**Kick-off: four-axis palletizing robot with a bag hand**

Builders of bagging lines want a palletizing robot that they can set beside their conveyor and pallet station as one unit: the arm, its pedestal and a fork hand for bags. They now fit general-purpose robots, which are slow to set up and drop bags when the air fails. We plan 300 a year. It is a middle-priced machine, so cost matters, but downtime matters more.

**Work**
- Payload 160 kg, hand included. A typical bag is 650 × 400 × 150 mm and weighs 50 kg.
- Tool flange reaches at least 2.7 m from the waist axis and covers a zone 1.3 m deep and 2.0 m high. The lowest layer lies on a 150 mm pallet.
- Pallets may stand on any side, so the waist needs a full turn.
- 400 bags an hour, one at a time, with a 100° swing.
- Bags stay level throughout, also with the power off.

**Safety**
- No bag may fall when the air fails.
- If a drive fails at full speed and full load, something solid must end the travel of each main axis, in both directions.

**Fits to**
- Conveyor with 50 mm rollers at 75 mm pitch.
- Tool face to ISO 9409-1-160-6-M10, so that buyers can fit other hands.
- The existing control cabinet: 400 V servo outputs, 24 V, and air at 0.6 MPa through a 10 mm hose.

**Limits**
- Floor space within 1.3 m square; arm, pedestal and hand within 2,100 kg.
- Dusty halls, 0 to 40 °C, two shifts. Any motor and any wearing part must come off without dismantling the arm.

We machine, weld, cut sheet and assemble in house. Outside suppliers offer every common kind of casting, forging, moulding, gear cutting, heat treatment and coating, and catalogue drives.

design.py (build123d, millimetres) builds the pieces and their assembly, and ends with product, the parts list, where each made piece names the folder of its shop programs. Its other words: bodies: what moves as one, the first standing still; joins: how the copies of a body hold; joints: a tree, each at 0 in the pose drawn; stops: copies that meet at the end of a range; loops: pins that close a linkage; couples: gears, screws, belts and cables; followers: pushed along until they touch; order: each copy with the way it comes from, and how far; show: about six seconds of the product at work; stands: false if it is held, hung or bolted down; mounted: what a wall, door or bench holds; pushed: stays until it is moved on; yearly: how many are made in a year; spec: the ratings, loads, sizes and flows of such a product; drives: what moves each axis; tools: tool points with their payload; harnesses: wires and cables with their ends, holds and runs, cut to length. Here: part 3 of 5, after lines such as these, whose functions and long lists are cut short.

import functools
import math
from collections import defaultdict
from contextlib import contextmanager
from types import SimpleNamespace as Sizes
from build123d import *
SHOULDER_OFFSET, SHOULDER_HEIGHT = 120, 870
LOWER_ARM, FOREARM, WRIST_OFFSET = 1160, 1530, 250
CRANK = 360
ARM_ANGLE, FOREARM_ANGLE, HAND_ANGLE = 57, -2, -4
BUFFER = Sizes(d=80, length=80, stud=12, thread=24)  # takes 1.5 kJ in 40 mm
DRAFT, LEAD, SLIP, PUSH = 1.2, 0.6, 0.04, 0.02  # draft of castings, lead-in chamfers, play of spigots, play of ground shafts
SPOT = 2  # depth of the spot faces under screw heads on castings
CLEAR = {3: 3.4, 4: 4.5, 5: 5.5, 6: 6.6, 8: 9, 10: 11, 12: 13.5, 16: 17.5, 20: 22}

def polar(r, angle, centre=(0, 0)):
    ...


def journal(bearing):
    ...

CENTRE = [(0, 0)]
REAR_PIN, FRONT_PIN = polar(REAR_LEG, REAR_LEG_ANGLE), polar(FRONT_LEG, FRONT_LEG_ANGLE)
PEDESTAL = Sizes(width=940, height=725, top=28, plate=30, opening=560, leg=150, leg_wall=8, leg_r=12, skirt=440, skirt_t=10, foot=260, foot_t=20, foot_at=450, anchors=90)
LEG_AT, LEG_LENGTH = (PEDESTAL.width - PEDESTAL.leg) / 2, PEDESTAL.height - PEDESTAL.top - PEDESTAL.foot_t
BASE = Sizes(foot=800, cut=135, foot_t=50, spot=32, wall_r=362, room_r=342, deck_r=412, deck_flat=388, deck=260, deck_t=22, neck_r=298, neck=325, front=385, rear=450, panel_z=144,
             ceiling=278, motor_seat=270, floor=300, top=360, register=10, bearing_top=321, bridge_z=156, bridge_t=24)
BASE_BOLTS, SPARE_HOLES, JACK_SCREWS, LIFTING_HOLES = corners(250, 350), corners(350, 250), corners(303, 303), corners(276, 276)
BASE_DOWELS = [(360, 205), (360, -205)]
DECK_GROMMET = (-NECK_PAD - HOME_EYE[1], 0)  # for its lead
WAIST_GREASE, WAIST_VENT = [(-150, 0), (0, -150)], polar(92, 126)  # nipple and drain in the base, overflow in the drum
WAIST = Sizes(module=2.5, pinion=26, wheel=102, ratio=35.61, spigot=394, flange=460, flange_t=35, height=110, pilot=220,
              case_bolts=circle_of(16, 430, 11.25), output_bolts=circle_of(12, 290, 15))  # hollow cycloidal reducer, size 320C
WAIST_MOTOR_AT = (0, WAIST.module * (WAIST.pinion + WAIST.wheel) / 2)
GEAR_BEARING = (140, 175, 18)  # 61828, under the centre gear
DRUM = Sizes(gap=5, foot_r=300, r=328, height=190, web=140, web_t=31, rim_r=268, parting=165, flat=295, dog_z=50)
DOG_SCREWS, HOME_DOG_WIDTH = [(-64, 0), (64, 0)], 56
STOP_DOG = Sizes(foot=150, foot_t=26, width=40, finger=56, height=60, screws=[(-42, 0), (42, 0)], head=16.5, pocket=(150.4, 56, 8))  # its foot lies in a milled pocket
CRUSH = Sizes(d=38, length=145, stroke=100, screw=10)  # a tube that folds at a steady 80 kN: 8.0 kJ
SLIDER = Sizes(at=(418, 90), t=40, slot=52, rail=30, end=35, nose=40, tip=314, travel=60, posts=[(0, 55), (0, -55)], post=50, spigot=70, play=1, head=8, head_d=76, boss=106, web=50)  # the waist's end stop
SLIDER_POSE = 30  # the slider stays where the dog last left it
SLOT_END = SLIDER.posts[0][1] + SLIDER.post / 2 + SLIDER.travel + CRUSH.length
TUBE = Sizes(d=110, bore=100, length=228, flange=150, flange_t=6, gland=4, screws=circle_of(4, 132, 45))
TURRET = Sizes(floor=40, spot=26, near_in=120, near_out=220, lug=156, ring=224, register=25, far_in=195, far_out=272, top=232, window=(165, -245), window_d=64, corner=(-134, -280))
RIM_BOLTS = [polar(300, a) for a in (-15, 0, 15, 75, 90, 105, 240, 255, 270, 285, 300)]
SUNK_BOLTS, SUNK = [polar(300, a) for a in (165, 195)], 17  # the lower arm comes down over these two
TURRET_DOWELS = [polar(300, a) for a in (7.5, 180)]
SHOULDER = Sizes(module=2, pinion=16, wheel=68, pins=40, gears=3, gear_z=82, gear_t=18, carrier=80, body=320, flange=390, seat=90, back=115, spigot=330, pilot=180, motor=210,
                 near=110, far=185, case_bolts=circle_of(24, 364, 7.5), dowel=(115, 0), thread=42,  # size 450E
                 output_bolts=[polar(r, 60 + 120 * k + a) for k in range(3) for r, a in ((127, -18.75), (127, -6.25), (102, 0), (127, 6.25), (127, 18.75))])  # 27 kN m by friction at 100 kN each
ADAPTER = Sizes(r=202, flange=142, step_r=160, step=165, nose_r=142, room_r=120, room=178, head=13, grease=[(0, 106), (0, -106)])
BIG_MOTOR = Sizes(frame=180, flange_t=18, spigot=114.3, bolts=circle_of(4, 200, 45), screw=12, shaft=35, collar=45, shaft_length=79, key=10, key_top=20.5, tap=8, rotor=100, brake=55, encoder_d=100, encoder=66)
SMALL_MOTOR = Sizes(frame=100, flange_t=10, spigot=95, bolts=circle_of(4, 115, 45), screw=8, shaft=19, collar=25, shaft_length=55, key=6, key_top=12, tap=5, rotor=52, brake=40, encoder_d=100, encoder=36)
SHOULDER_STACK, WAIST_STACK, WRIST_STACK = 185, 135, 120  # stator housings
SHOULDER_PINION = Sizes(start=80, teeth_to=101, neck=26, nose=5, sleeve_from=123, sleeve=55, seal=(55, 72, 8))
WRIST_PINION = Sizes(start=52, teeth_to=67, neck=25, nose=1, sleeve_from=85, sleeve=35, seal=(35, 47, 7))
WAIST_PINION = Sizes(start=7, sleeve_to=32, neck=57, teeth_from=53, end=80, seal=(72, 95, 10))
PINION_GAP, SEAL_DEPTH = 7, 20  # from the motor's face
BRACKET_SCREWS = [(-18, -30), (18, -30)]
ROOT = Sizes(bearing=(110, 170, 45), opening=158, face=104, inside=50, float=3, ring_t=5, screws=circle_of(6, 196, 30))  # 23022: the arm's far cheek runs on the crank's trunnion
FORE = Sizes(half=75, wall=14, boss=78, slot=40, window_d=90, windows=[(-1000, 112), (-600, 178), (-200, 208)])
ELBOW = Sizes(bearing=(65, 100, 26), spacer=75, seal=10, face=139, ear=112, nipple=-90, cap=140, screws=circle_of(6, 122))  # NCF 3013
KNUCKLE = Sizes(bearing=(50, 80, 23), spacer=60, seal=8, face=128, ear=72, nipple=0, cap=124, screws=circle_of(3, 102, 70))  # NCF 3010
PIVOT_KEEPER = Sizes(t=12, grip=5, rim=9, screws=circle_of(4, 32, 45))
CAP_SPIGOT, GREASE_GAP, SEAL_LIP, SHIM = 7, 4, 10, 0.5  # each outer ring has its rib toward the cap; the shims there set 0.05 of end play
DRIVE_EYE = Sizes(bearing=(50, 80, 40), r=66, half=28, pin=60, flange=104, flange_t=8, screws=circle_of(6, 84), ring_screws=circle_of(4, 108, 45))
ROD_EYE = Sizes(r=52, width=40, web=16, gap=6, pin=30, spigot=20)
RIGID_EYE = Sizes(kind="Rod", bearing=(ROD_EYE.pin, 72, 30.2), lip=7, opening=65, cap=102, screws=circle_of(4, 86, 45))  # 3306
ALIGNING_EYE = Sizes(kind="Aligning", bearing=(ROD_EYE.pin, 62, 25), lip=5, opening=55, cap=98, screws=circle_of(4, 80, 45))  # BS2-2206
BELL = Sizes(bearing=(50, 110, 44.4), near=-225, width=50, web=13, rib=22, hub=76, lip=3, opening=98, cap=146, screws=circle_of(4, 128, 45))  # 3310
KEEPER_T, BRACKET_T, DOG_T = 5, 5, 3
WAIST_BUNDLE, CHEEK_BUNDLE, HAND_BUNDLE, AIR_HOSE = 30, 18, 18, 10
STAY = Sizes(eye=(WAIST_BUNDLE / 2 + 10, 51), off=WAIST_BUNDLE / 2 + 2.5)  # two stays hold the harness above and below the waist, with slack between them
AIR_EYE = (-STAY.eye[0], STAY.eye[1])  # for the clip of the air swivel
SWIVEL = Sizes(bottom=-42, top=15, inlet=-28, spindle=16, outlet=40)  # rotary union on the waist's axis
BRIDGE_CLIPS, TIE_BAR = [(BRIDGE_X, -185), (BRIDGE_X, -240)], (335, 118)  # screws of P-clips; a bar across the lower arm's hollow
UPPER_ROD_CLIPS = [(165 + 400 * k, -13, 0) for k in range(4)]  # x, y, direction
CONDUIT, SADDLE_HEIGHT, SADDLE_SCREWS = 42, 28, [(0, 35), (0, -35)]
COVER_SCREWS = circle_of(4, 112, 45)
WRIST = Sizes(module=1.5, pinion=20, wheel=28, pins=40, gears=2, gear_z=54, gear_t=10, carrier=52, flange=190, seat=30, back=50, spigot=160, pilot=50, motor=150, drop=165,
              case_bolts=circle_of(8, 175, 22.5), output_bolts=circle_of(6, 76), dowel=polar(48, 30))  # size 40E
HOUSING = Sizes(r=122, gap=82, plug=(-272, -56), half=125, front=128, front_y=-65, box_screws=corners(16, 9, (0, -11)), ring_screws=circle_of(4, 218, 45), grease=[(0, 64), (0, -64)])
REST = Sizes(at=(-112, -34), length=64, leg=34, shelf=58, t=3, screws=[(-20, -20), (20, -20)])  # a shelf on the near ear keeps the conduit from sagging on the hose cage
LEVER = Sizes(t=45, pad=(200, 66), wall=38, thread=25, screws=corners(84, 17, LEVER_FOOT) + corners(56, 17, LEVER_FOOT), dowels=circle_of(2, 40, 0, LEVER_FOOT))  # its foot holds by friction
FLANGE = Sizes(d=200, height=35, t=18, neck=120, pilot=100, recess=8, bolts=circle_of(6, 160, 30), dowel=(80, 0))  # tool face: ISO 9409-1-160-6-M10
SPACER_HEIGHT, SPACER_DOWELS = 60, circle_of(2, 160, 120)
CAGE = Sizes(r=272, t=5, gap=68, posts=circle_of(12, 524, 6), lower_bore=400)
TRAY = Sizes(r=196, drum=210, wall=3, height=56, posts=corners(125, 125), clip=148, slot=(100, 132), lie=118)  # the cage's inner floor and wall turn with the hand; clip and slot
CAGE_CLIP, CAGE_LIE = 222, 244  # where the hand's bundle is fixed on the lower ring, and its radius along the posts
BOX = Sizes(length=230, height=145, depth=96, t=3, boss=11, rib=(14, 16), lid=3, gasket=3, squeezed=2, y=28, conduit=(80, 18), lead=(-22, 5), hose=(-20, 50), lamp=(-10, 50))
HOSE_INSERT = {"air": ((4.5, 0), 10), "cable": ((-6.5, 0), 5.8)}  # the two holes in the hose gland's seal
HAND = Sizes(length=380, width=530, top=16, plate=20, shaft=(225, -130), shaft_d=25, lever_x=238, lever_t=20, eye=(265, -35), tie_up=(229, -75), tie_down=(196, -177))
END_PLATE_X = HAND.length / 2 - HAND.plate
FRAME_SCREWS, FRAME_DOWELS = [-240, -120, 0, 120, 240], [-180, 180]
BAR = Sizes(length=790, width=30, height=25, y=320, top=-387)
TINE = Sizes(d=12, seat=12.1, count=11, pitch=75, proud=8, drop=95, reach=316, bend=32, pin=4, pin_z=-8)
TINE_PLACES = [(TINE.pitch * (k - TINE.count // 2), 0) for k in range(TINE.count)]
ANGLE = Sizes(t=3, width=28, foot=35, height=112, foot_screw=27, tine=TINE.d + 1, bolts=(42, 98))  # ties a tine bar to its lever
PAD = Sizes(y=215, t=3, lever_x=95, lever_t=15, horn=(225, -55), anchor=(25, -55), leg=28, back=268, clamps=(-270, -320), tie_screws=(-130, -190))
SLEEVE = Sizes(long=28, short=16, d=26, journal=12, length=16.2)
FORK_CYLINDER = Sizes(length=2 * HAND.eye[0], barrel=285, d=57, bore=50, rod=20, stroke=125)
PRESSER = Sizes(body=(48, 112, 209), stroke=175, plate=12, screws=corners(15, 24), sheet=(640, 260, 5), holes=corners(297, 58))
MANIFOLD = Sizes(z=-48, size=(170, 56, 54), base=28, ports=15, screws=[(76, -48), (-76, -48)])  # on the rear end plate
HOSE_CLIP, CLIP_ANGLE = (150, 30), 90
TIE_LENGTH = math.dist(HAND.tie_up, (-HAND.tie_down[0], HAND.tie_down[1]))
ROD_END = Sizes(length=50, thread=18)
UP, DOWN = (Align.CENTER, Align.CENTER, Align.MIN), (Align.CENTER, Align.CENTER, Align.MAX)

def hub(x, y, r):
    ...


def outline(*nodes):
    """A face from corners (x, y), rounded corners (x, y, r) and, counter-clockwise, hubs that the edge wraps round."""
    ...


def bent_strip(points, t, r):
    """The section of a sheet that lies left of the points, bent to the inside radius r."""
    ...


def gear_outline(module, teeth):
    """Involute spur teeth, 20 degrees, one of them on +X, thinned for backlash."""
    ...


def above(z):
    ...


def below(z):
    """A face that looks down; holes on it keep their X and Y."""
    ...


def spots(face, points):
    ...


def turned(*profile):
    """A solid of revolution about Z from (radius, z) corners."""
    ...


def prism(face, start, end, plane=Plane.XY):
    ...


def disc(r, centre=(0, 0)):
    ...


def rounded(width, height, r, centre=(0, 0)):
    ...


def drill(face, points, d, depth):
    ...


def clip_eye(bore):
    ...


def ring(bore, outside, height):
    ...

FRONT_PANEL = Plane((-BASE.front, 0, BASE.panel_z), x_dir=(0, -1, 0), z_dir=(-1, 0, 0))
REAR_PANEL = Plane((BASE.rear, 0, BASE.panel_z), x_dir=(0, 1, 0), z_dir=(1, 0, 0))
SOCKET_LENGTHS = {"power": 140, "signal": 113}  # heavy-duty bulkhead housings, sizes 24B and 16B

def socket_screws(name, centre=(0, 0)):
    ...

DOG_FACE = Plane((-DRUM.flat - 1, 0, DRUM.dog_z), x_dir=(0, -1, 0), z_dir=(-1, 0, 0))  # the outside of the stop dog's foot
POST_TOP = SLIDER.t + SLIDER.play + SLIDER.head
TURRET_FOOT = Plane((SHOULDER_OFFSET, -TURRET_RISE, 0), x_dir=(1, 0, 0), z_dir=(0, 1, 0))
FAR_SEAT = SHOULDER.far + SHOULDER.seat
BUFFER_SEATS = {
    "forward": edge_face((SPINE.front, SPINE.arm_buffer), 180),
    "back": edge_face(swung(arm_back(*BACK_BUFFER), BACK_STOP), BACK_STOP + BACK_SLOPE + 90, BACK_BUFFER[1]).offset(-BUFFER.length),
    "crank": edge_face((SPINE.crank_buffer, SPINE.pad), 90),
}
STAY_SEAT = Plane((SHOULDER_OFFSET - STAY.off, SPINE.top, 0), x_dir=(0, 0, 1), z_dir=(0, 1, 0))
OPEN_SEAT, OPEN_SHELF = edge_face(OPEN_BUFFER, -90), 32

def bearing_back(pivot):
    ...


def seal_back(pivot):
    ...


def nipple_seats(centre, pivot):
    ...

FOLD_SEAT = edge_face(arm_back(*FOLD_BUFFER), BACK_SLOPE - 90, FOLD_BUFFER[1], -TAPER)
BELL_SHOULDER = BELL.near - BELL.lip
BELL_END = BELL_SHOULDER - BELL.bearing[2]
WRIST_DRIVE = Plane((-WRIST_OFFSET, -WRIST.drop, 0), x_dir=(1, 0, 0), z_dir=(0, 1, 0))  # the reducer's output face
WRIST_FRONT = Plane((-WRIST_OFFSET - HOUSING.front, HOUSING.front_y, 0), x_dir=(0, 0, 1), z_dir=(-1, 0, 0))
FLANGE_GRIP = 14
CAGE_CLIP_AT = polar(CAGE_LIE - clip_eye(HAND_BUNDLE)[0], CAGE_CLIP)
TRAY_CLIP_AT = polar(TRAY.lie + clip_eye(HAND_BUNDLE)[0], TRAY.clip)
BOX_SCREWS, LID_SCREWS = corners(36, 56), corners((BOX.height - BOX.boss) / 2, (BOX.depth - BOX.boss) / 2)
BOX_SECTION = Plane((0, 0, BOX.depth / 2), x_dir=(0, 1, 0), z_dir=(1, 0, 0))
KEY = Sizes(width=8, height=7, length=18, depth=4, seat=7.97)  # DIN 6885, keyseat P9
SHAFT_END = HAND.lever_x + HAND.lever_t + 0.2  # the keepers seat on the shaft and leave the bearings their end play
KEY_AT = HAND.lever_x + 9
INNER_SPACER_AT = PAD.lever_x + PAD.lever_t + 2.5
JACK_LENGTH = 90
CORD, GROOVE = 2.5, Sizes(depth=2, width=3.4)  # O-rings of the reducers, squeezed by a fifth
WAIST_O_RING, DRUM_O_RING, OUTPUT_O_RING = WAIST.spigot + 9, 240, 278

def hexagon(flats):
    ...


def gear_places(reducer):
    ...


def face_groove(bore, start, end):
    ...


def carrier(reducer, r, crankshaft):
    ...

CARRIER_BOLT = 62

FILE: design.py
def make_wrist_carrier():
    with BuildPart() as output:
        carrier(WRIST, 64, 18)
        drill(below(0), WRIST.output_bolts, 12, 20)
        drill(below(0), [WRIST.dowel], 10, 15)
    return output.part


def make_waist_case():
    w, spigot = WAIST, (WAIST.spigot - SLIP) / 2
    with BuildPart() as case:
        add(turned((190, -7), (spigot, -7), (spigot, 0), (w.flange / 2, 0), (w.flange / 2, w.flange_t), (200, w.flange_t), (200, w.height - 10), (175.05, w.height - 10), (175.05, 12), (190, 12)))
        face_groove(WAIST_O_RING, 0, GROOVE.depth)
        drill(above(w.flange_t), w.case_bolts, CLEAR[12], w.flange_t)
    return case.part


def make_waist_carrier():
    w, pilot = WAIST, (WAIST.pilot - SLIP) / 2
    with BuildPart() as output:
        add(turned((76.05, 12), (175, 12), (175, w.height), (pilot, w.height), (pilot, w.height + 4), (62, w.height + 4), (62, 32), (75.05, 32), (75.05, 13)))
        drill(above(w.height), w.output_bolts, 16, 32)
        face_groove(DRUM_O_RING, w.height - GROOVE.depth, w.height)
    return output.part


def make_centre_gear():
    """It comes loose with the reducer; its upper end slides into the carrier"""
    low, high = (BASE.motor_seat + z - BASE.top for z in (WAIST_PINION.teeth_from + 1, WAIST_PINION.end - 1))
    r, shoulder = journal(GEAR_BEARING) / 2, BASE.bearing_top - BASE.top
    with BuildPart() as gear:
        add([prism(gear_outline(WAIST.module, WAIST.wheel), low, high), turned((0, high), (75, high), (75, 30.5), (74, 31.5), (0, 31.5))])
        add(turned((0, shoulder - GEAR_BEARING[2]), (r - 1, shoulder - GEAR_BEARING[2]), (r, shoulder + 1 - GEAR_BEARING[2]), (r, shoulder), (r + 4, shoulder), (r + 4, low), (0, low)))
        Hole(62)
    return gear.part


def make_saddle():
    r = CONDUIT / 2
    with BuildPart() as saddle:
        extrude(rounded(26, 88, 4), 5)
        add(prism(outline((-r - 2, 0), (r + 2, 0), hub(0, SADDLE_HEIGHT, r + 2.5)), -10, 10, Plane.YZ))
        drill(Plane.YZ.offset(13), [(0, SADDLE_HEIGHT)], CONDUIT, 26)
        drill(above(5), SADDLE_SCREWS, CLEAR[6], 5)
    return saddle.part


def make_conduit_rest():
    r = REST
    with BuildPart() as rest:
        extrude(Plane.YZ * bent_strip([(-r.leg, 0), (0, 0), (0, r.shelf)], r.t, r.t), r.length / 2, both=True)
        drill(above(r.t), r.screws, CLEAR[6], r.t)
    return rest.part


CLIP_BORES = {"Harness clip": WAIST_BUNDLE, "Hose clip": HAND_BUNDLE, "Lead clip": 8, "Cable clip": 6}


def make_clip(bore):
    offset, height = clip_eye(bore)
    with BuildPart() as clip:
        extrude(rounded(14, offset + 8, 2, (0, offset / 2 - 4)), 2)
        add(prism(disc(height - 0.5, (offset, height)), -7, 7, Plane.YZ))
        drill(Plane.YZ.offset(7), [(offset, height)], bore, 14)
        drill(above(2), CENTRE, CLEAR[6], 2)
    return clip.part


def make_gland(bore, thread):
    """The wall lies from z = 0 up."""
    return turned((bore / 2, -14), (thread / 2 + 3, -14), (thread / 2 + 3, 0), (thread / 2, 0), (thread / 2, 9), (bore / 2, 9))


def make_hose_gland():
    with BuildPart() as gland:
        add(make_gland(*GLANDS["Hose gland"][:2]))
        for centre, d in HOSE_INSERT.values():
            drill(above(9), [centre], d, 23)
    return gland.part


def make_swivel_body():
    s = SWIVEL
    with BuildPart() as body:
        add(prism(disc(WAIST_BUNDLE / 2), s.bottom, s.top))
        drill(above(s.top), CENTRE, s.spindle + 0.1, 20)
        drill(above(s.top), CENTRE, 7, s.top - s.inlet + 4)
        drill(Plane.YZ.offset(WAIST_BUNDLE / 2), [(0, s.inlet)], 6, WAIST_BUNDLE / 2)
    return body.part


def make_swivel_spindle():
    s = SWIVEL
    return turned((3.5, s.top - 19.9), (s.spindle / 2, s.top - 19.9), (s.spindle / 2, s.top + 0.1), (10, s.top + 0.1), (10, s.outlet), (3.5, s.outlet))


def make_grommet():
    return turned((2.2, -12), (10.25, -12), (10.25, 0), (13, 0), (13, 2), (2.2, 2))


def make_lock_nut(thread):
    return prism(hexagon(thread + 5) - disc(thread / 2), 0, 5)


def make_lamp():
    return turned((0, -14), (11, -14), (11, 0), (43, 0), (43, 8), (39, 8), (39, 56, 36), (0, 56))


SWITCH = Sizes(nose=20, tail=42)  # set by its two nuts to 4 mm from its target
HOME_SETBACK = SWITCH.nose + 4 - (DRUM.gap + DRUM.dog_z - STOP_DOG.width / 2)


def make_proximity_switch():
    return prism(disc(6), -SWITCH.nose, SWITCH.tail)


def make_socket(name):
    length = SOCKET_LENGTHS[name]
    with BuildPart() as socket:
        extrude(rounded(length, 43, 3), 4)
        extrude(rounded(length - 20, 43, 4), 29)
        extrude(rounded(length - 29, 34, 2), -10)
        add(prism(rounded(length - 29, 34, 2), 16, 29), mode=Mode.SUBTRACT)
        drill(above(4), socket_screws(name), CLEAR[4], 4)
    return socket.part


def make_o_ring(bore, cord):
    return Solid.make_torus((bore + cord) / 2, cord / 2)


def make_lip_seal(bore, outside, width):
    """With the oversize of its rubber jacket; the sprung lip is drawn at the shaft's size"""
    return ring(bore, outside + 0.3, width)


def make_buffer(d):
    b = BUFFER
    return turned((0, -b.thread), (b.stud / 2, -b.thread), (b.stud / 2, 0), (d / 2, 0), (d / 2, b.length, 6), (0, b.length))


def make_crush_tube():
    """A steel tube between a tapped foot and a cap; it is changed after a crash."""
    c = CRUSH
    return turned((c.screw / 2, 0), (c.d / 2, 0), (c.d / 2, c.length, 1), (0, c.length), (0, c.length - 4), (c.d / 2 - 3, c.length - 4), (c.d / 2 - 3, 10), (c.screw / 2, 10))


def make_seal_track(pivot):
    """A hardened and ground ring, with a lead-in for the lip at each end."""
    bore, r, length = pivot.bearing[0] / 2, pivot.spacer / 2, bearing_back(pivot) - FORE.boss
    return turned((bore, 0), (r - 0.5, 0), (r, 2), (r, length - 2), (r - 0.5, length), (bore, length))


def cylinder_eye(x, way):
    add(prism(outline(hub(x, 0, 12), hub(x + way * 22, 0, 8)), -8, 8))
    drill(above(8), [(x, 0)], SLEEVE.journal, 16)


def cylinder_ports(c):
    return [42, c.barrel - 14]


PORT_HEIGHT = 14


def make_barrel(c, lock=False):
    """Along X from its rear eye; the ports look to +Y."""
    with BuildPart() as barrel:
        cylinder_eye(0, 1)
        add([prism(disc(c.d / 2 + grow), start, end, Plane.YZ) for grow, start, end in ((0, 26, 56), (-1.5, 56, c.barrel - 28), (0, c.barrel - 28, c.barrel))])
        add([prism(disc(7, (x, 0)), 0, -c.d / 2 - PORT_HEIGHT - 7, Plane.XZ) for x in cylinder_ports(c)])
        if lock:
            add(prism(disc(12, (c.barrel - 14, 0)), 0, c.d / 2 + 16, Plane.XZ))  # end lock
        add([prism(disc(c.bore / 2), c.barrel - 48 - c.stroke, c.barrel - 28, Plane.YZ), prism(disc(c.rod / 2 + 0.05), c.barrel - 28, c.barrel, Plane.YZ)], mode=Mode.SUBTRACT)
    return barrel.part


def make_cylinder_switch():
    """A reed switch on its band; the lead leaves toward +X."""
    r = FORK_CYLINDER.d / 2 - 1.5
    return prism(disc(r + 1) - disc(r), -5, 5, Plane.YZ) + prism(rounded(18, 9, 2), r, r + 9)


def make_piston(c):
    with BuildPart() as piston:
        cylinder_eye(c.length, -1)
        add([prism(disc(c.bore / 2 - 0.05), c.barrel - 48, c.barrel - 28, Plane.YZ), prism(disc(c.rod / 2), c.barrel - 28, c.length - 20, Plane.YZ)])
        add(prism(hexagon(c.rod + 4), c.length - 40, c.length - 32, Plane.YZ))  # locks the screwed eye
    return piston.part


GUIDE_RODS = [(0, 42), (0, -42)]


def make_presser_body():
    length = PRESSER.body[2]
    with BuildPart() as body:
        Box(*PRESSER.body, align=DOWN)
        drill(above(0), PRESSER.screws, 8, 18)
        drill(below(-length), GUIDE_RODS + CENTRE, 16.1, length - 5)
        drill(above(-12), CENTRE, 32, PRESSER.stroke + 10)
    return body.part


PRESSER_FACE = -PRESSER.body[2] - PRESSER.stroke - PRESSER.plate


def make_presser_slide():
    top = -12 - PRESSER.stroke
    with BuildPart() as slide:
        add(prism(rounded(PRESSER.body[0], PRESSER.body[1], 3), PRESSER_FACE, PRESSER_FACE + PRESSER.plate))
        add([prism(disc(8, p), PRESSER_FACE + 1, top) for p in GUIDE_RODS + CENTRE] + [prism(disc(15.95), top - 10, top)])
        drill(below(PRESSER_FACE), PRESSER.screws, 8, PRESSER.plate)
    return slide.part


OUTLETS = [-56, -28, 0, 28, 56]
VALVES = [(u, 26) for u in OUTLETS[:3]] + [(sum(OUTLETS[3:]) / 2, 54)]  # place and width; one larger valve feeds both fork cylinders


def make_valve_manifold():
    width, height, depth = MANIFOLD.size
    with BuildPart() as manifold:
        extrude(rounded(width, height, 3, (0, MANIFOLD.z)), MANIFOLD.base)
        add([prism(rounded(wide, height, 2, (u, MANIFOLD.z)), MANIFOLD.base, depth) for u, wide in VALVES])
        drill(above(MANIFOLD.base), MANIFOLD.screws, CLEAR[6], MANIFOLD.base)
    return manifold.part


def make_rod_end():
    with BuildPart() as end:
        cylinder_eye(0, 1)
        add(prism(disc(9.5), 20, ROD_END.length, Plane.YZ))
        drill(Plane.YZ.offset(ROD_END.length), CENTRE, 12, ROD_END.thread + 4)
    return end.part


def make_clamp_lever():
    with BuildPart() as lever:
        add(turned((0, 0), (7, 0), (7, 8), (9, 10), (8, 26, 3), (0, 26)))
        add(prism(outline((0, 13), (44, 24, 2), (44, 30, 2), (0, 24)), -4.5, 4.5, Plane.XZ))
        drill(below(0), CENTRE, 6, 12)
    return lever.part


def make_bush():
    """Pressing closes the bore by 0.04, which leaves 0.06 of play."""
    return turned((12.55, -PAD.lever_t), (14.025, -PAD.lever_t), (14.025, 0), (17.5, 0), (17.5, 2.3), (12.55, 2.3))


def make_key():
    return prism(outline(hub(-(KEY.length - KEY.width) / 2, 0, KEY.width / 2), hub((KEY.length - KEY.width) / 2, 0, KEY.width / 2)), 0, KEY.height)


# ================================================================ where the links stand
def link(point, angle=0):
    return Pos(point[0], 0, point[1]) * Rot(90, 0, 0) * Rot(0, 0, angle)


def at(frame, x=0, y=0, z=0):
    return [round(v, 4) for v in (frame * Pos(x, y, z)).position]


def along(frame, x=0, y=0, z=0):
    return [round(v, 7) for v in ((frame * Pos(x, y, z)).position - frame.position).normalized()]

SHOULDER_AT = (-SHOULDER_OFFSET, PEDESTAL.height + SHOULDER_HEIGHT)
ELBOW_AT = polar(LOWER_ARM, ARM_ANGLE, SHOULDER_AT)
OVER = Rot(180, 0, 0)
on_base = Pos(0, 0, PEDESTAL.height)
on_swivel = on_base * Pos(0, 0, BASE.bridge_z - AIR_EYE[1])
on_drum = on_base * Pos(0, 0, BASE.neck + DRUM.gap)
on_turret, on_arm, on_crank = link(SHOULDER_AT), link(SHOULDER_AT, ARM_ANGLE), link(SHOULDER_AT, FOREARM_ANGLE)
on_forearm, on_bell, on_wrist = link(ELBOW_AT, FOREARM_ANGLE), link(ELBOW_AT), link(polar(-FOREARM, FOREARM_ANGLE, ELBOW_AT))
on_drive_rod = link(polar(CRANK, FOREARM_ANGLE, SHOULDER_AT), ARM_ANGLE)
ROD_OFFSET = ROD_EYE.gap + ROD_EYE.width / 2
on_lower_rod = on_turret * Pos(*REAR_PIN, -FAR_SEAT - ROD_OFFSET) * Rot(0, 0, ARM_ANGLE)
on_upper_rod = on_wrist * Pos(*FRONT_PIN, BELL.near + ROD_OFFSET) * Rot(0, 0, FOREARM_ANGLE)
on_wrist_drive = on_wrist * WRIST_DRIVE.location
on_flange = on_wrist_drive * Rot(0, 0, HAND_ANGLE)
on_hand = on_flange * Pos(0, 0, -FLANGE.height - SPACER_HEIGHT)
on_box = on_wrist * WRIST_FRONT.location * Pos(0, BOX.y - HOUSING.front_y, 6)
on_rear_panel, on_front_panel = on_base * REAR_PANEL.location, on_base * FRONT_PANEL.location

# ================================================================ assembly, in the order of the work
# Cap screws are of class 12.9; all screws are torqued with thread-locking compound, and dowels and tines set with retaining compound.
PLACES, BODIES, JOINS, ORDER = defaultdict(list), defaultdict(list), [], [[]]


def place(piece, body, *frames):
    names = [f"{piece}-{len(PLACES[piece]) + k + 1}" for k in range(len(frames))]
    PLACES[piece] += frames
    BODIES[body] += names
    return names


def put(names, frame, travel, way=(0, 0, 1)):
    ORDER[-1].append({"put": names, "from": along(frame, *way), "travel": travel})


def thread_in(names, frame, *moves):
    ORDER[-1].append({"put": names, "path": [[round(v, 4) for v in (frame * Pos(move)).position - frame.position] for move in moves]})


def fit(piece, body, frame, travel=60, way=(0, 0, 1), **joins):
    """One copy, which comes from the given way of its own frame."""
    (name,) = place(piece, body, frame)
    put([name], frame, travel, way)
    JOINS.extend([name, other, kind] for kind, other in joins.items())
    return name


def fit_each(piece, body, frame, points, travel, way=(0, 0, 1), **joins):
    names = place(piece, body, *[frame * Pos(p) for p in points])
    put(names, frame, travel, way)
    JOINS.extend([name, other, kind] for name in names for kind, other in joins.items())
    return names


def fit_diamond_pin(size, body, frame, point, travel, datum=(0, 0), **joins):
    """It is relieved toward the pilot or dowel that centres the joint."""
    turn = math.degrees(math.atan2(point[1] - datum[1], point[0] - datum[0]))
    fit(f"Diamond pin {size}", body, frame * Pos(point) * Rot(0, 0, turn), travel, **joins)


def fit_dowels(size, body, frame, points, travel, **joins):
    fit(f"Dowel {size}", body, frame * Pos(points[0]), travel, **joins)
    fit_diamond_pin(size, body, frame, points[1], travel, points[0], **joins)


def screw(size, length, body, frame, face, points, kind="Screw"):
    """Screws whose heads bear on a face of the frame."""
    names = place(f"{kind} M{size}x{length}", body, *[frame * spot for spot in spots(face, points)])
    put(names, frame * face.location, length + 2)
    return names


@contextmanager
def bench(name, frame, travel, way=(0, 0, 1)):
    ORDER.append([])
    yield
    steps = ORDER.pop()
    ORDER[-1].append({"group": name, "steps": steps})
    put([f"@{name}"], frame, travel, way)


def fit_bearing(kind, frame, inner_body, outer_body, housing, travel=60):
    inner, outer = place(f"{kind} inner ring", inner_body, frame) + place(f"{kind} outer ring", outer_body, frame)
    put([inner, outer], frame, travel)
    JOINS.append([outer, housing, "press"])
    return inner


def fit_motor(kind, m, stack, body, rotor_body, frame, rotor_frame):
    put(place(f"{kind} stator", body, frame) + place(f"{kind} rotor", rotor_body, rotor_frame) + place(f"{kind} brake", body, frame * Pos(0, 0, stack))
        + place(f"{kind} encoder", body, frame * Pos(0, 0, stack + m.brake)), frame, 100)


CLIPS = {}


def fit_clip(name, piece, body, frame, face, x, y, angle=0):
    seated = frame * Pos(x, y) * Rot(0, 0, angle + 180 * (face.z_dir.Z < 0)) * face.location
    CLIPS[name] = fit(piece, body, seated, 30), seated * Pos(0, *clip_eye(CLIP_BORES[piece]))
    screw(6, 12, body, seated, above(2), CENTRE, "Button screw")


def fit_stay(name, body, frame, swivel=None):
    with bench(f"{name} stay", frame, 30):
        fit("Harness stay", body, frame)
        fit_clip(name, "Harness clip", body, frame * Plane.XZ.location, below(0), *STAY.eye, -90 if swivel else 90)
        if swivel:
            fit_clip("swivel", "Harness clip", body, frame * Plane.XZ.location, below(0), *AIR_EYE, -90)
            put(place("Air swivel body", body, swivel) + place("Air swivel spindle", "turret", swivel), swivel, 70)
            JOINS.append(["Air swivel body-1", CLIPS.pop("swivel")[0], "clamp"])
    screw(6, 16, body, frame, above(BRACKET_T), BRACKET_SCREWS)


def meshed(angle, reducer):
    """The turn of a wheel that stands in that direction from its pinion."""
    return Rot(0, 0, angle + 180 + (180 + angle * reducer.pinion) / reducer.wheel)


GEARS = defaultdict(list)


def fit_reducer(kind, reducer, joint, body, output_body, frame, output):
    names = place(f"{kind} reducer case", body, frame) + place(f"{kind} reducer carrier", output_body, output)
    for k, centre in enumerate(gear_places(reducer)):
        names += place(f"{kind} crankshaft gear", f"{joint} gear {k + 1}", output * Pos(centre) * meshed(360 * k / reducer.gears, reducer))
        GEARS[joint].append((f"{joint} gear {k + 1}", names[-1], names[1], output * Pos(centre)))
    put(names, frame, 140, (0, 0, 1 if reducer is SHOULDER else -1))


# pedestal: MAG fillet welds
quarters = [Rot(0, 0, 90 * k) for k in range(4)]
for turn in quarters:
    foot = fit("Pedestal foot", "base", turn * Pos(PEDESTAL.foot_at, PEDESTAL.foot_at))
    fit("Pedestal leg", "base", turn * Pos(LEG_AT, LEG_AT, PEDESTAL.foot_t) * Rot(0, 0, 180), weld=foot)
for k, turn in enumerate(quarters):
    upright = Plane.XZ.offset(PEDESTAL.leg_r - PEDESTAL.width / 2).location * Pos(0, PEDESTAL.height - PEDESTAL.top - PEDESTAL.skirt / 2)
    skirt = fit("Pedestal skirt", "base", turn * upright, 40, (0, 0, -1), weld=f"Pedestal leg-{k + 1}")
    JOINS.append([skirt, f"Pedestal leg-{(k + 1) % 4 + 1}", "weld"])
fit("Pedestal top", "base", on_base * Pos(0, 0, -PEDESTAL.top))
JOINS += [["Pedestal top-1", f"Pedestal {piece}-{k + 1}", "weld"] for piece in ("leg", "skirt") for k in range(4)]
fit_dowels("16x40", "base", on_base * Pos(0, 0, -22), BASE_DOWELS, 45, press="Pedestal top-1")

# base and waist drive
waist_pinion, waist_reducer = on_base * Pos(*WAIST_MOTOR_AT, BASE.motor_seat), on_base * Pos(0, 0, BASE.top)
waist_motor = waist_pinion * Rot(0, 0, -90) * OVER
with bench("base", on_base, 60):
    fit("Base", "base", on_base)
    fit("Waist pinion seal", "base", waist_pinion * Pos(0, 0, SEAL_DEPTH) * OVER, 320, press="Base-1")
    on_tube_seal = on_base * Pos(0, 0, BASE.ceiling)
    thread_in(place("Tube seal", "base", on_tube_seal), on_tube_seal, (0, 0, -50), (-100, 0, -50), (-100, 0, -370))  # past the bridge
    JOINS.append(["Tube seal-1", "Base-1", "press"])
    for piece, point in zip(("Grease nipple", "Drain plug"), WAIST_GREASE):
        fit(piece, "base", on_base * Pos(*point, BASE.ceiling) * OVER, 300)
    with bench("waist motor", waist_motor, 380):
        fit_motor("Waist", BIG_MOTOR, WAIST_STACK, "base", "waist rotor", waist_motor, waist_pinion * OVER)
        fit("Waist pinion", "waist rotor", waist_pinion, 90)
        for piece, z in (("Keeper gasket", 0), ("Shaft keeper", 0.5), ("Seal washer M8", 0.5 + KEEPER_T)):
            fit(piece, "waist rotor", waist_pinion * Pos(0, 0, WAIST_PINION.end + z))
        screw(8, 20, "waist rotor", waist_pinion, above(WAIST_PINION.end + KEEPER_T + 1.5), CENTRE)
    screw(12, 35, "base", waist_motor, above(BIG_MOTOR.flange_t), BIG_MOTOR.bolts)
    fit("Grommet", "base", on_base * Pos(*DECK_GROMMET, BASE.deck), press="Base-1")
    for name, piece, point in zip(("base", "bridge"), ("Harness clip", "Lead clip"), BRIDGE_CLIPS):
        fit_clip(name, piece, "base", on_base, below(BASE.bridge_z), *point)
    fit_stay("foot", "base", on_base * Pos(STAY.off, 0, BASE.bridge_z) * Rot(0, 0, -90) * OVER, on_swivel)
on_gear_seat = on_base * Pos(0, 0, BASE.bearing_top - GEAR_BEARING[2])
with bench("centre gear", on_base, 80):  # the gear lies on the anvil, and a sleeve presses on the inner ring alone
    centre_gear = fit("Waist centre gear", "centre gear", waist_reducer * meshed(-90, WAIST))
    gear_rings = place("Gear bearing inner ring", "centre gear", on_gear_seat) + place("Gear bearing outer ring", "base", on_gear_seat)
    put(gear_rings, on_gear_seat, 30, (0, 0, -1))
    JOINS.append([gear_rings[0], centre_gear, "press"])
fit("Waist O-ring", "base", waist_reducer * Pos(0, 0, GROOVE.depth / 2), 20)
put(place("Waist reducer case", "base", waist_reducer) + place("Waist reducer carrier", "turret", waist_reducer), on_base, 80)
screw(12, 55, "base", waist_reducer, above(WAIST.flange_t), WAIST.case_bolts)
screw(20, 75, "base", on_base, above(BASE.foot_t - SPOT), BASE_BOLTS)
fit_each("Nut M16", "base", on_base * Pos(0, 0, BASE.foot_t), JACK_SCREWS, 20)
fit_each("Jack screw", "base", on_base * Pos(0, 0, JACK_LENGTH), JACK_SCREWS, JACK_LENGTH)
fit("Drum O-ring", "turret", waist_reducer * Pos(0, 0, WAIST.height - GROOVE.depth / 2), 20)
with bench("drum", on_drum, 160):
    fit("Drum", "turret", on_drum)
    fit_dowels("16x40", "turret", on_drum * Pos(0, 0, DRUM.height - 18), TURRET_DOWELS, 45, press="Drum-1")
on_web = on_drum * Pos(0, 0, DRUM.web + DRUM.web_t)
screw(16, 55, "turret", on_web, above(0), WAIST.output_bolts)
fit("Drain plug", "turret", on_web * Pos(WAIST_VENT))
fit("Tube O-ring", "turret", on_web * Pos(0, 0, -TUBE.gland / 2), press="Drum-1")
fit("Cable tube", "turret", on_web, 260)
screw(6, 16, "turret", on_web, above(TUBE.flange_t), TUBE.screws)
fit("Stop dog", "turret", on_drum * DOG_FACE.location)
screw(16, 30, "turret", on_drum, DOG_FACE.offset(-STOP_DOG.head), STOP_DOG.screws)
fit("Home dog", "turret", on_drum * DOG_FACE.location, 90)
screw(6, 12, "turret", on_drum, DOG_FACE.offset(DOG_T), DOG_SCREWS, "Button screw")
on_posts = on_base * Pos(*SLIDER.at, BASE.top)
on_slider = on_posts * Pos(0, SLIDER_POSE)
with bench("stop slider", on_slider, 80, (1, 0, 0)):
    fit("Stop slider", "stop slider", on_slider)
    for turn in (0, 180):
        wall = on_slider * Rot(0, 0, turn) * Plane.XZ.offset(-SLOT_END).location * Pos(0, SLIDER.t / 2)
        fit("Crush tube", "stop slider", wall, 50, (0, 1, 0))
        screw(CRUSH.screw, 45, "stop slider", wall, below(-SLIDER.end), CENTRE)
fit_each("Stop post", "base", on_posts, SLIDER.posts, 120)
screw(12, 140, "base", on_posts, above(POST_TOP), SLIDER.posts)
fit("Turret", "turret", on_turret, 60, (0, 1, 0))
screw(16, 65, "turret", on_turret, TURRET_FOOT.offset(TURRET.floor - SPOT), RIM_BOLTS)
screw(16, 50, "turret", on_turret, TURRET_FOOT.offset(TURRET.floor - SUNK), SUNK_BOLTS)
for piece, name in (("Large buffer", "forward"), ("Buffer", "crank")):
    fit(piece, "turret", on_turret * BUFFER_SEATS[name].location, 30)
fit_stay("waist", "turret", on_turret * STAY_SEAT.location)

# shoulder: crank and lower arm go in as one, joined by the root bearing, so that both reducers share what tilts either
MOTORS, DRIVE_RINGS = {}, {}


def fit_drive_pin(body, frame):
    fit("Drive pin", body, frame, 150, press=DRIVE_RINGS[body])
    screw(6, 20, body, frame, above(FORE.boss + DRIVE_EYE.flange_t), DRIVE_EYE.screws)
    fit("Pin sleeve", body, frame, 180, (0, 0, -1))
    screw(12, 35, body, frame, below(-74), CENTRE)


def fit_shoulder_drive(joint, body, frame, side):
    case, output, rotor = on_turret * side * Rot(0, 0, 180 * (joint == "crank")), frame * side, f"{joint} rotor"
    MOTORS[joint] = case * Pos(0, 0, SHOULDER.motor)
    fit_diamond_pin("16x40", body, output * Pos(0, 0, -22), SHOULDER.dowel, 160, press=f"{body.capitalize()}-1")
    with bench(f"{joint} reducer", case, 140):
        fit_reducer("Shoulder", SHOULDER, joint, "turret", body, case, output)
        fit("Output O-ring", body, output * Pos(0, 0, GROOVE.depth / 2), 20, (0, 0, -1))
    screw(16, 100, body, output, above(CARRIER_BOLT), SHOULDER.output_bolts)
    seal = fit("Shoulder O-ring", "turret", case * Pos(0, 0, SHOULDER.back + 7 + CORD / 2))
    adapter = fit("Motor adapter", "turret", case, press=seal)
    screw(12, 60, "turret", case, above(ADAPTER.flange - ADAPTER.head), SHOULDER.case_bolts)
    fit("Shoulder pinion seal", "turret", MOTORS[joint] * Pos(0, 0, -SEAL_DEPTH), press=adapter)
    for piece, point in zip(("Grease nipple", "Drain plug"), ADAPTER.grease):
        fit(piece, "turret", MOTORS[joint] * Pos(point))
    with bench(f"{joint} motor", case, 150):
        fit_motor("Shoulder", BIG_MOTOR, SHOULDER_STACK, "turret", rotor, MOTORS[joint], output * Pos(0, 0, SHOULDER.motor))
        fit("Shoulder pinion", rotor, output, 90, (0, 0, -1))
        fit("Seal washer M8", rotor, output * Pos(0, 0, SHOULDER_PINION.start) * OVER)
        screw(8, 70, rotor, output, below(SHOULDER_PINION.start - 1), CENTRE)
    screw(12, 35, "turret", MOTORS[joint], above(BIG_MOTOR.flange_t), BIG_MOTOR.bolts)


with bench("shoulder links", on_turret, 700, (0, 1, 0)):
    fit("Crank", "crank", on_crank)
    with bench("drive rod", on_drive_rod, 400, (1, -1, 0)):
        fit("Drive rod", "drive rod", on_drive_rod)
        for x, body in ((0, "crank"), (LOWER_ARM, "forearm")):
            eye = on_drive_rod * Pos(x, 0)
            DRIVE_RINGS[body] = fit_bearing("Drive rod bearing", eye * Pos(0, 0, -DRIVE_EYE.bearing[2] / 2), body, "drive rod", "Drive rod-1")
            fit("Retaining ring", "drive rod", eye * Pos(0, 0, DRIVE_EYE.half))
            screw(5, 16, "drive rod", eye, above(DRIVE_EYE.half + 4), DRIVE_EYE.ring_screws)
    fit_drive_pin("crank", on_crank * Pos(CRANK, 0))
    with bench("lower arm", on_arm, 300):
        root = on_arm * Pos(0, 0, -ROOT.face) * OVER
        fit_bearing("Root bearing", root * Pos(0, 0, -ROOT.bearing[2]), "crank", "lower arm", fit("Lower arm", "lower arm", on_arm))
        fit("Root ring", "lower arm", root)
        screw(6, 16, "lower arm", root, above(ROOT.ring_t), ROOT.screws)
        on_open_seat = on_arm * OPEN_SEAT.location
        with bench("opening buffer", on_open_seat, 150):
            open_buffer = fit("Large buffer", "lower arm", on_open_seat)
            fit("Buffer plate", "lower arm", on_open_seat * Pos(0, 0, BUFFER.length), 20, glue=open_buffer)
    fit("Large buffer", "lower arm", on_arm * FOLD_SEAT.location, 30)
on_back_buffer = on_turret * BUFFER_SEATS["back"].location
thread_in(place("Large buffer", "turret", on_back_buffer), on_back_buffer, (0, 0, BUFFER.thread + 2), (0, -14, 0), (-100, 0, 0))
fit_shoulder_drive("crank", "crank", on_crank, Pos(0, 0, -SHOULDER.far) * OVER)
fit_shoulder_drive("shoulder", "lower arm", on_arm, Pos(0, 0, SHOULDER.near))

# forearm
fit("Forearm", "forearm", on_forearm, 400, (0.4, 1, 0))
fit_drive_pin("forearm", on_forearm * Pos(CRANK, 0) * OVER)


def fit_pivot(kind, pivot, frame, fork, body, fork_frame, caps):
    sides, end = (fork_frame, fork_frame * OVER), pivot.face - CAP_SPIGOT
    for side in sides:
        fit(f"{kind} seal", body, side * Pos(0, 0, seal_back(pivot)), press=fork)
        fit(f"{kind} spacer", "forearm", side * Pos(0, 0, FORE.boss), 80)
        fit_bearing(f"{kind} bearing", side * Pos(0, 0, bearing_back(pivot)), "forearm", body, fork)
    fit(f"{kind} shaft", "forearm", frame, 300, (0, 0, -1))
    fit(f"{kind} keeper", "forearm", frame * Pos(0, 0, end))
    screw(8, 20, "forearm", frame, above(end + PIVOT_KEEPER.grip), PIVOT_KEEPER.screws)
    for face in nipple_seats((0, 0), pivot):
        fit("Grease nipple", body, fork_frame * face.location, 20)
    for side, cap in zip(sides, caps):
        turn = Rot(0, 0, 0 if side is fork_frame else -2 * math.degrees(math.atan2(*reversed(pivot.screws[0]))))
        fit(f"{kind} shim", body, side * Pos(0, 0, pivot.face - CAP_SPIGOT), 200)
        fit(cap, body, side * turn * Pos(0, 0, pivot.face), 160)
        screw(6, 16, body, side * turn, above(pivot.face + 4), pivot.screws)


fit_pivot("Elbow", ELBOW, on_forearm, "Lower arm-1", "lower arm", on_arm * Pos(LOWER_ARM, 0), ("Elbow cap", "Elbow open cap"))
fit("V-ring", "forearm", on_forearm * Pos(0, 0, -ELBOW.face - 10) * OVER, 140, press="Elbow shaft-1")
for centre in FORE.windows:
    frame = on_forearm * Pos(*centre, -FORE.half) * OVER
    fit("Core cover", "forearm", frame)
    screw(6, 16, "forearm", frame, above(2), COVER_SCREWS)

# wrist
wrist_motor = on_wrist_drive * Pos(0, 0, WRIST.motor)
on_lever, on_cage = on_wrist * Pos(0, 0, -KNUCKLE.face), on_wrist_drive * Pos(0, 0, WRIST.back - CAGE.t)
with bench("wrist", on_wrist, 200, (-1, 0, 0)):
    fit("Wrist housing", "wrist", on_wrist)
    fit("Wrist O-ring", "wrist", on_wrist_drive * Pos(0, 0, WRIST.back + 6 + CORD / 2), 30, (0, 0, -1), press="Wrist housing-1")
    fit_reducer("Wrist", WRIST, "hand", "wrist", "hand", on_wrist_drive, on_flange)
    screw(8, 35, "wrist", on_wrist_drive, below(WRIST.seat), WRIST.case_bolts)
    fit("Wrist pinion seal", "wrist", wrist_motor * Pos(0, 0, -SEAL_DEPTH), press="Wrist housing-1")
    for piece, point in zip(("Grease nipple", "Drain plug"), HOUSING.grease):
        fit(piece, "wrist", wrist_motor * Pos(point))
    with bench("wrist motor", wrist_motor, 120):
        fit_motor("Wrist", SMALL_MOTOR, WRIST_STACK, "wrist", "hand rotor", wrist_motor, on_flange * Pos(0, 0, WRIST.motor))
        fit("Wrist pinion", "hand rotor", on_flange, 60, (0, 0, -1))
        fit("Seal washer M5", "hand rotor", on_flange * Pos(0, 0, WRIST_PINION.start) * OVER)
        screw(5, 55, "hand rotor", on_flange, below(WRIST_PINION.start - 1), CENTRE)
    screw(8, 25, "wrist", wrist_motor, above(SMALL_MOTOR.flange_t), SMALL_MOTOR.bolts)
    fit_dowels("10x28", "wrist", on_lever * Pos(0, 0, 14) * OVER, [(x, -y) for x, y in LEVER.dowels], 30, press="Wrist housing-1")
    fit("Wrist lever", "wrist", on_lever, 40, (0, 0, -1))
    fit_each("Washer M12", "wrist", on_lever * Pos(0, 0, -LEVER.t - 2.5), LEVER.screws, 10, (0, 0, -1))
    screw(12, 70, "wrist", on_lever, below(-LEVER.t - 2.5), LEVER.screws)
    fit("Drain plug", "wrist", on_wrist * Pos(*HOUSING.plug, HOUSING.half))
    on_rest = on_wrist * Pos(*REST.at, HOUSING.half)
    fit("Conduit rest", "wrist", on_rest)
    screw(6, 12, "wrist", on_rest, above(REST.t), REST.screws, "Button screw")
fit_pivot("Wrist", KNUCKLE, on_wrist, "Wrist housing-1", "wrist", on_wrist, ("Wrist cap", "Wrist cap"))


def close_rod_eye(e, rod, rod_body, body, frame, pin):
    """frame: on the link's face, z along the pin."""
    collar, face = ROD_EYE.gap + e.lip, ROD_EYE.gap + ROD_EYE.width
    end = collar + e.bearing[2]
    JOINS.append([fit_bearing(f"{e.kind} bearing", frame * Pos(0, 0, collar), body, rod_body, rod, 40), pin, "press"])
    fit("Rod keeper", body, frame * Pos(0, 0, end), 20)
    screw(12, 90, body, frame, above(end + KEEPER_T), CENTRE)
    fit(f"{e.kind} cap", rod_body, frame * Pos(0, 0, face), 20)
    screw(6, 16, rod_body, frame, above(face + 4), e.screws)


def far_eye(rod_frame, x):
    return rod_frame * Pos(x, 0, ROD_OFFSET) * OVER


# levelling links
wrist_pin = fit("Rod pin", "wrist", far_eye(on_upper_rod, 0))
with bench("bell crank", on_bell, 80, (0, 0, -1)):
    fit("Bell crank", "bell crank", on_bell * Pos(0, 0, BELL.near - BELL.width / 2))
    JOINS.append([fit_bearing("Bell crank bearing", on_bell * Pos(0, 0, BELL_SHOULDER) * OVER, "forearm", "bell crank", "Bell crank-1"), "Elbow shaft-1", "press"])
    eye = on_upper_rod * Pos(FOREARM, 0, -ROD_OFFSET)
    pin = fit("Aligning pin", "bell crank", eye)
    close_rod_eye(ALIGNING_EYE, fit("Upper rod", "upper rod", on_upper_rod), "upper rod", "bell crank", eye, pin)
    for k, clip in enumerate(UPPER_ROD_CLIPS):
        fit_clip(f"upper rod {k + 1}", "Cable clip", "upper rod", on_upper_rod, above(ROD_EYE.web), *clip)
close_rod_eye(RIGID_EYE, "Upper rod-1", "upper rod", "wrist", far_eye(on_upper_rod, 0), wrist_pin)
fit("Bell keeper", "forearm", on_bell * Pos(0, 0, BELL_END) * OVER)
screw(12, 25, "forearm", on_bell, below(BELL_END - KEEPER_T), CENTRE)
fit("Bell cap", "bell crank", on_bell * Pos(0, 0, BELL.near - BELL.width) * OVER)
screw(6, 16, "bell crank", on_bell, below(BELL.near - BELL.width - 4), BELL.screws)
eyes = [(RIGID_EYE, "turret", far_eye(on_lower_rod, 0)), (ALIGNING_EYE, "bell crank", far_eye(on_lower_rod, LOWER_ARM))]
pins = [fit(f"{e.kind} pin", body, eye) for e, body, eye in eyes]
fit("Lower rod", "lower rod", on_lower_rod, 60, (0, 0, -1))
for (e, body, eye), pin in zip(eyes, pins):
    close_rod_eye(e, "Lower rod-1", "lower rod", body, eye, pin)

# hose cage and wrist box
with bench("hose cage", on_cage, 120, (0, 0, -1)):
    fit("Lower hose ring", "wrist", on_cage * Pos(0, 0, -CAGE.gap - CAGE.t))
    fit_clip("cage", "Hose clip", "wrist", on_cage, above(-CAGE.gap), *CAGE_CLIP_AT, CAGE_CLIP - 90)
    fit_each("Hose post", "wrist", on_cage * Pos(0, 0, -CAGE.gap), CAGE.posts, 20)
    screw(5, 12, "wrist", on_cage, below(-CAGE.gap - CAGE.t), CAGE.posts, "Button screw")
    fit("Upper hose ring", "wrist", on_cage)
    screw(5, 12, "wrist", on_cage, above(CAGE.t), CAGE.posts, "Button screw")
screw(5, 16, "wrist", on_cage, below(0), HOUSING.ring_screws)
with bench("tool flange", on_flange, 120, (0, 0, -1)):
    fit_diamond_pin("10x28", "hand", on_flange * Pos(0, 0, -15), WRIST.dowel, 60, press=fit("Tool flange", "hand", on_flange))
screw(12, 30, "hand", on_flange, below(-FLANGE_GRIP), WRIST.output_bolts)
box_floor, box_roof = on_box * Plane.XZ.offset(BOX.height / 2).location, on_box * Plane.XZ.offset(-BOX.height / 2).location
on_lamp, on_hose_gland = box_roof * Pos(BOX.lamp) * OVER, box_floor * Pos(BOX.hose) * OVER
BOX_ENDS = [on_box * Rot(0, 0, turn) * BOX_SECTION.offset(BOX.length / 2).location for turn in (0, 180)]
with bench("wrist box", on_box, 60):
    fit("Wrist box", "wrist", on_box)
    for piece, frame in (("Lead gland", on_box * Pos(BOX.lead)), ("Hose gland", on_hose_gland), ("Conduit gland", on_box * Pos(BOX.conduit))):
        fit(piece, "wrist", frame, 20, (0, 0, -1))
        fit(f"{piece} nut", "wrist", frame * Pos(0, 0, BOX.t), 12)
    fit("Lamp", "wrist", on_lamp, 30)
    fit("Lamp nut", "wrist", on_lamp * Pos(0, 0, -BOX.t) * OVER, 25)
    fit("Box plate", "wrist", on_wrist * WRIST_FRONT.location, 30, (0, 0, -1))
    screw(6, 14, "wrist", on_box, below(-6), BOX_SCREWS)
screw(6, 16, "wrist", on_wrist, WRIST_FRONT.offset(6), HOUSING.box_screws)

# hand
SIDES = {"far": on_hand, "near": on_hand * Rot(0, 0, 180)}
OTHER = {"far": "near", "near": "far"}
LEVER_FACE, EYE_OFFSET, TIE_OFFSET = HAND.lever_x + HAND.lever_t, SLEEVE.long + 8, SLEEVE.short + 8
CYLINDERS, REEDS = {}, {}


def across(side, x):
    """The frame of a plate that stands across the hand."""
    return SIDES[side] * Plane.YZ.offset(x).location


def fit_cylinder(name, kind, frame, way=(0, 0, 1), travel=40):
    CYLINDERS[name] = frame, place(f"{kind} cylinder barrel", f"{name} barrel", frame) + place(f"{kind} cylinder rod", f"{name} piston", frame)
    if name == "front fork":
        REEDS.update({state: frame * Pos(FORK_CYLINDER.barrel - 38 - x, 0) * Rot(turn, 0, 0) for state, x, turn in (("shut", 0, -20), ("open", FORK_CYLINDER.stroke, 5))})
    put(CYLINDERS[name][1] + (place("Cylinder switch", f"{name} barrel", *REEDS.values()) if name == "front fork" else []), frame, travel, way)


def close_sleeve(body, frame, shoulder=SLEEVE.long):
    fit("Washer M8", body, frame * Pos(0, 0, shoulder + SLEEVE.length - 0.1), 10)
    screw(8, 65 if shoulder == SLEEVE.long else 50, body, frame, above(shoulder + SLEEVE.length + 1.5), CENTRE)

with bench("hand", on_hand, 90, (0, 0, -1)):
    fit("Hand plate", "hand", on_hand * Pos(0, 0, -HAND.top))
    fit_each("Hose post", "hand", on_hand, TRAY.posts, 20)
    screw(5, 25, "hand", on_hand, below(-HAND.top), TRAY.posts)
    for side in SIDES:
        anchor = across(side, END_PLATE_X) * Pos(PAD.anchor) * OVER
        with bench(f"{side} end plate", on_hand, 40, (0, 0, -1)):
            plate = fit("End plate", "hand", across(side, END_PLATE_X))
            fit_dowels("10x28", "hand", SIDES[side] * Pos(END_PLATE_X + HAND.plate / 2, 0, -HAND.top - 15), [(0, y) for y in FRAME_DOWELS], 30, press=plate)
            for fork, way in ((side, 1), (OTHER[side], -1)):
                fit_bearing("Fork bearing", across(side, HAND.length / 2 - 15) * Pos(way * HAND.shaft[0], HAND.shaft[1]), f"{fork} fork", "hand", plate)
            fit("Pivot sleeve", "hand", anchor)
            fit_cylinder(f"{side} pad", "Pad", across(side, END_PLATE_X - EYE_OFFSET) * Pos(PAD.anchor) * OVER)
            close_sleeve("hand", anchor)
            fit("Short sleeve", f"{side} pad", across(side, PAD.lever_x + PAD.lever_t) * Pos(PAD.horn), 30, (0, 0, -1))
        screw(8, 30, "hand", SIDES[side], above(0), [(END_PLATE_X + HAND.plate / 2, y) for y in FRAME_SCREWS], "Button screw")
    on_presser = on_hand * Pos(0, 0, -HAND.top)
    put(place("Hold-down cylinder body", "hand", on_presser) + place("Hold-down cylinder slide", "hold-down", on_presser), on_hand, 60, (0, 0, -1))
    screw(8, 30, "hand", on_hand, above(0), PRESSER.screws, "Button screw")
    on_manifold = across("far", HAND.length / 2)
    fit("Valve manifold", "hand", on_manifold)
    screw(6, 40, "hand", on_manifold, above(MANIFOLD.base), MANIFOLD.screws)
    for side, frame in SIDES.items():
        fork, pad, shaft = f"{side} fork", f"{side} pad", across(side, 0) * Pos(HAND.shaft)
        pad_face, tie_face = frame * Plane.XZ.offset(-PAD.y - PAD.t).location, frame * Plane.XZ.offset(-PAD.back - 6).location
        legs = [way * (PAD.lever_x + PAD.lever_t / 2) for way in (1, -1)]
        for end in (shaft, shaft * OVER):
            thread_in(place("Inner spacer", fork, end * Pos(0, 0, INNER_SPACER_AT)), end, (0, 0, -10), (150, 0, 0))
        with bench(pad, frame, 200, (0, 1, 0)):
            for x, end in ((PAD.lever_x, shaft), (-PAD.lever_x - PAD.lever_t, shaft * OVER)):
                fit("Pad bush", pad, end * Pos(0, 0, PAD.lever_x + PAD.lever_t), 20, press=fit("Pad lever", pad, across(side, x)))
                if x > 0:
                    fit("Pad tie", pad, tie_face, 20, (0, 0, -1))
            screw(6, 16, pad, tie_face, below(0), [(x, z) for x in legs for z in PAD.tie_screws])
            fit("Side pad", pad, pad_face)
            clamps = [(x, z) for x in legs for z in PAD.clamps]
            screw(6, 40, pad, pad_face, above(PAD.t), clamps, "Button screw")
            fit_each("Clamp lever", pad, pad_face * Pos(0, 0, -PAD.leg) * Rot(0, 180, 0), clamps, 15)
        close_sleeve(pad, across(side, PAD.lever_x + PAD.lever_t) * Pos(PAD.horn), SLEEVE.short)
        axle = fit("Fork shaft", fork, shaft, 520)
        for end, x, way in ((shaft, HAND.lever_x, 1), (shaft * OVER, -LEVER_FACE, -1)):
            fit("Outer spacer", fork, end * Pos(0, 0, HAND.length / 2), 80)
            fit("Key", fork, end * Pos(HAND.shaft_d / 2 - KEY.depth, 0, KEY_AT) * Rot(0, 90, 0), 10, press=axle)
            fit("Fork lever", fork, across(side, x), 30, (0, 0, way))
            fit("Shaft keeper", fork, end * Pos(0, 0, SHAFT_END))
            screw(8, 20, fork, end, above(SHAFT_END + KEEPER_T), CENTRE)
    for side, name, kind in (("near", "front fork", "Fork"), ("far", "rear fork", "Lock")):
        ends = {f"{side} fork": across(side, LEVER_FACE) * Pos(HAND.eye), f"{OTHER[side]} fork": across(side, LEVER_FACE) * Pos(-HAND.eye[0], HAND.eye[1])}
        for body, end in ends.items():
            fit("Pivot sleeve", body, end)
        fit_cylinder(name, kind, ends[f"{side} fork"] * Pos(0, 0, EYE_OFFSET) * Rot(0, 180, 0), (0, 0, -1))
        for body, end in ends.items():
            close_sleeve(body, end)
    slope = math.degrees(math.atan2(HAND.tie_up[1] - HAND.tie_down[1], -HAND.tie_up[0] - HAND.tie_down[0]))
    on_tie = across("near", LEVER_FACE) * Pos(HAND.tie_down) * Rot(0, 0, slope)
    ends = {"near fork": on_tie, "far fork": on_tie * Pos(TIE_LENGTH, 0) * Rot(0, 0, 180)}
    for body, end in ends.items():
        fit("Short sleeve", body, end)
    with bench("tie rod", on_tie, 40):
        fit("Tie rod", "tie rod", on_tie * Pos(TIE_LENGTH / 2, 0, TIE_OFFSET) * Rot(0, 90, 0))
        for end in ends.values():
            fit("Nut M12", "tie rod", end * Pos(ROD_END.length, 0, TIE_OFFSET) * Rot(0, 90, 0), 35, (0, 0, -1))
            fit("Rod end", "tie rod", end * Pos(0, 0, TIE_OFFSET), 25, (-1, 0, 0))
    for body, end in ends.items():
        close_sleeve(body, end, SLEEVE.short)
    fit_dowels("10x28", "hand", on_hand * Pos(0, 0, -15), SPACER_DOWELS, 30, press="Hand plate-1")
    fit_diamond_pin("10x28", "hand", on_hand * Pos(0, 0, SPACER_HEIGHT - 18), FLANGE.dowel, 60, press=fit("Hand spacer", "hand", on_hand))
    fit_clip("hand", "Hose clip", "hand", on_hand, above(0), *HOSE_CLIP, CLIP_ANGLE)
    on_tray = on_hand * Pos(0, 0, CAGE.gap)
    with bench("hose tray", on_tray, 40):
        fit("Hose drum", "hand", on_tray * Pos(0, 0, CAGE.t), weld=fit("Hose tray", "hand", on_tray))
        fit_clip("tray", "Hose clip", "hand", on_tray, above(CAGE.t), *TRAY_CLIP_AT, TRAY.clip + 90)
    screw(5, 12, "hand", on_tray, above(CAGE.t), TRAY.posts, "Button screw")
fit_each("Washer M10", "hand", on_hand * Pos(0, 0, -HAND.top - 2), FLANGE.bolts, 10, (0, 0, -1))
screw(10, 100, "hand", on_hand, below(-HAND.top - 2), FLANGE.bolts)
on_hold_down = on_presser * Pos(0, 0, PRESSER_FACE - PRESSER.sheet[2])
fit("Hold-down plate", "hold-down", on_hold_down, 100, (0, 0, -1))
screw(8, 16, "hold-down", on_hold_down, below(0), PRESSER.screws, "Button screw")
for side, frame in SIDES.items():
    fork, bar = f"{side} fork", frame * Pos(0, BAR.y, BAR.top)
    with bench(fork, frame, 60, (0, 0, -1)):
        holder = fit("Tine bar", fork, bar)
        tines = fit_each("Tine", fork, bar, TINE_PLACES, 60, (0, 0, -1))
        pins = fit_each("Spring pin", fork, bar * Pos(0, BAR.width / 2, TINE.pin_z) * Rot(90, 0, 0), TINE_PLACES, 40, (0, 0, -1), press=holder)
        JOINS += [[pin, tine, "press"] for pin, tine in zip(pins, tines)]
    screw(10, 45, fork, bar, below(-BAR.height), [(way * (HAND.lever_x + HAND.lever_t / 2), 0) for way in (1, -1)])
    for lever in (bar, bar * Rot(0, 0, 180)):
        outer, inner = lever * Pos(LEVER_FACE, 0), lever * Pos(HAND.lever_x, 0) * Rot(0, 0, 180)
        for angle in (outer, inner):
            fit("Bar angle", fork, angle, 12)
            screw(6, 16, fork, angle, above(ANGLE.t), [(ANGLE.foot_screw, 0)])
        screw(8, 35, fork, outer, Plane.YZ.offset(ANGLE.t), [(0, z) for z in ANGLE.bolts])
        fit_each("Nut M8", fork, inner * Plane.YZ.offset(ANGLE.t).location, [(0, z) for z in ANGLE.bolts], 15)

# switches, harness fittings and covers
# The home switch sees the stop dog on the drum. The other two see the lower arm's flank: the front one as its reference, the rear one in the last 23 degrees backward.
SWITCHES = {}
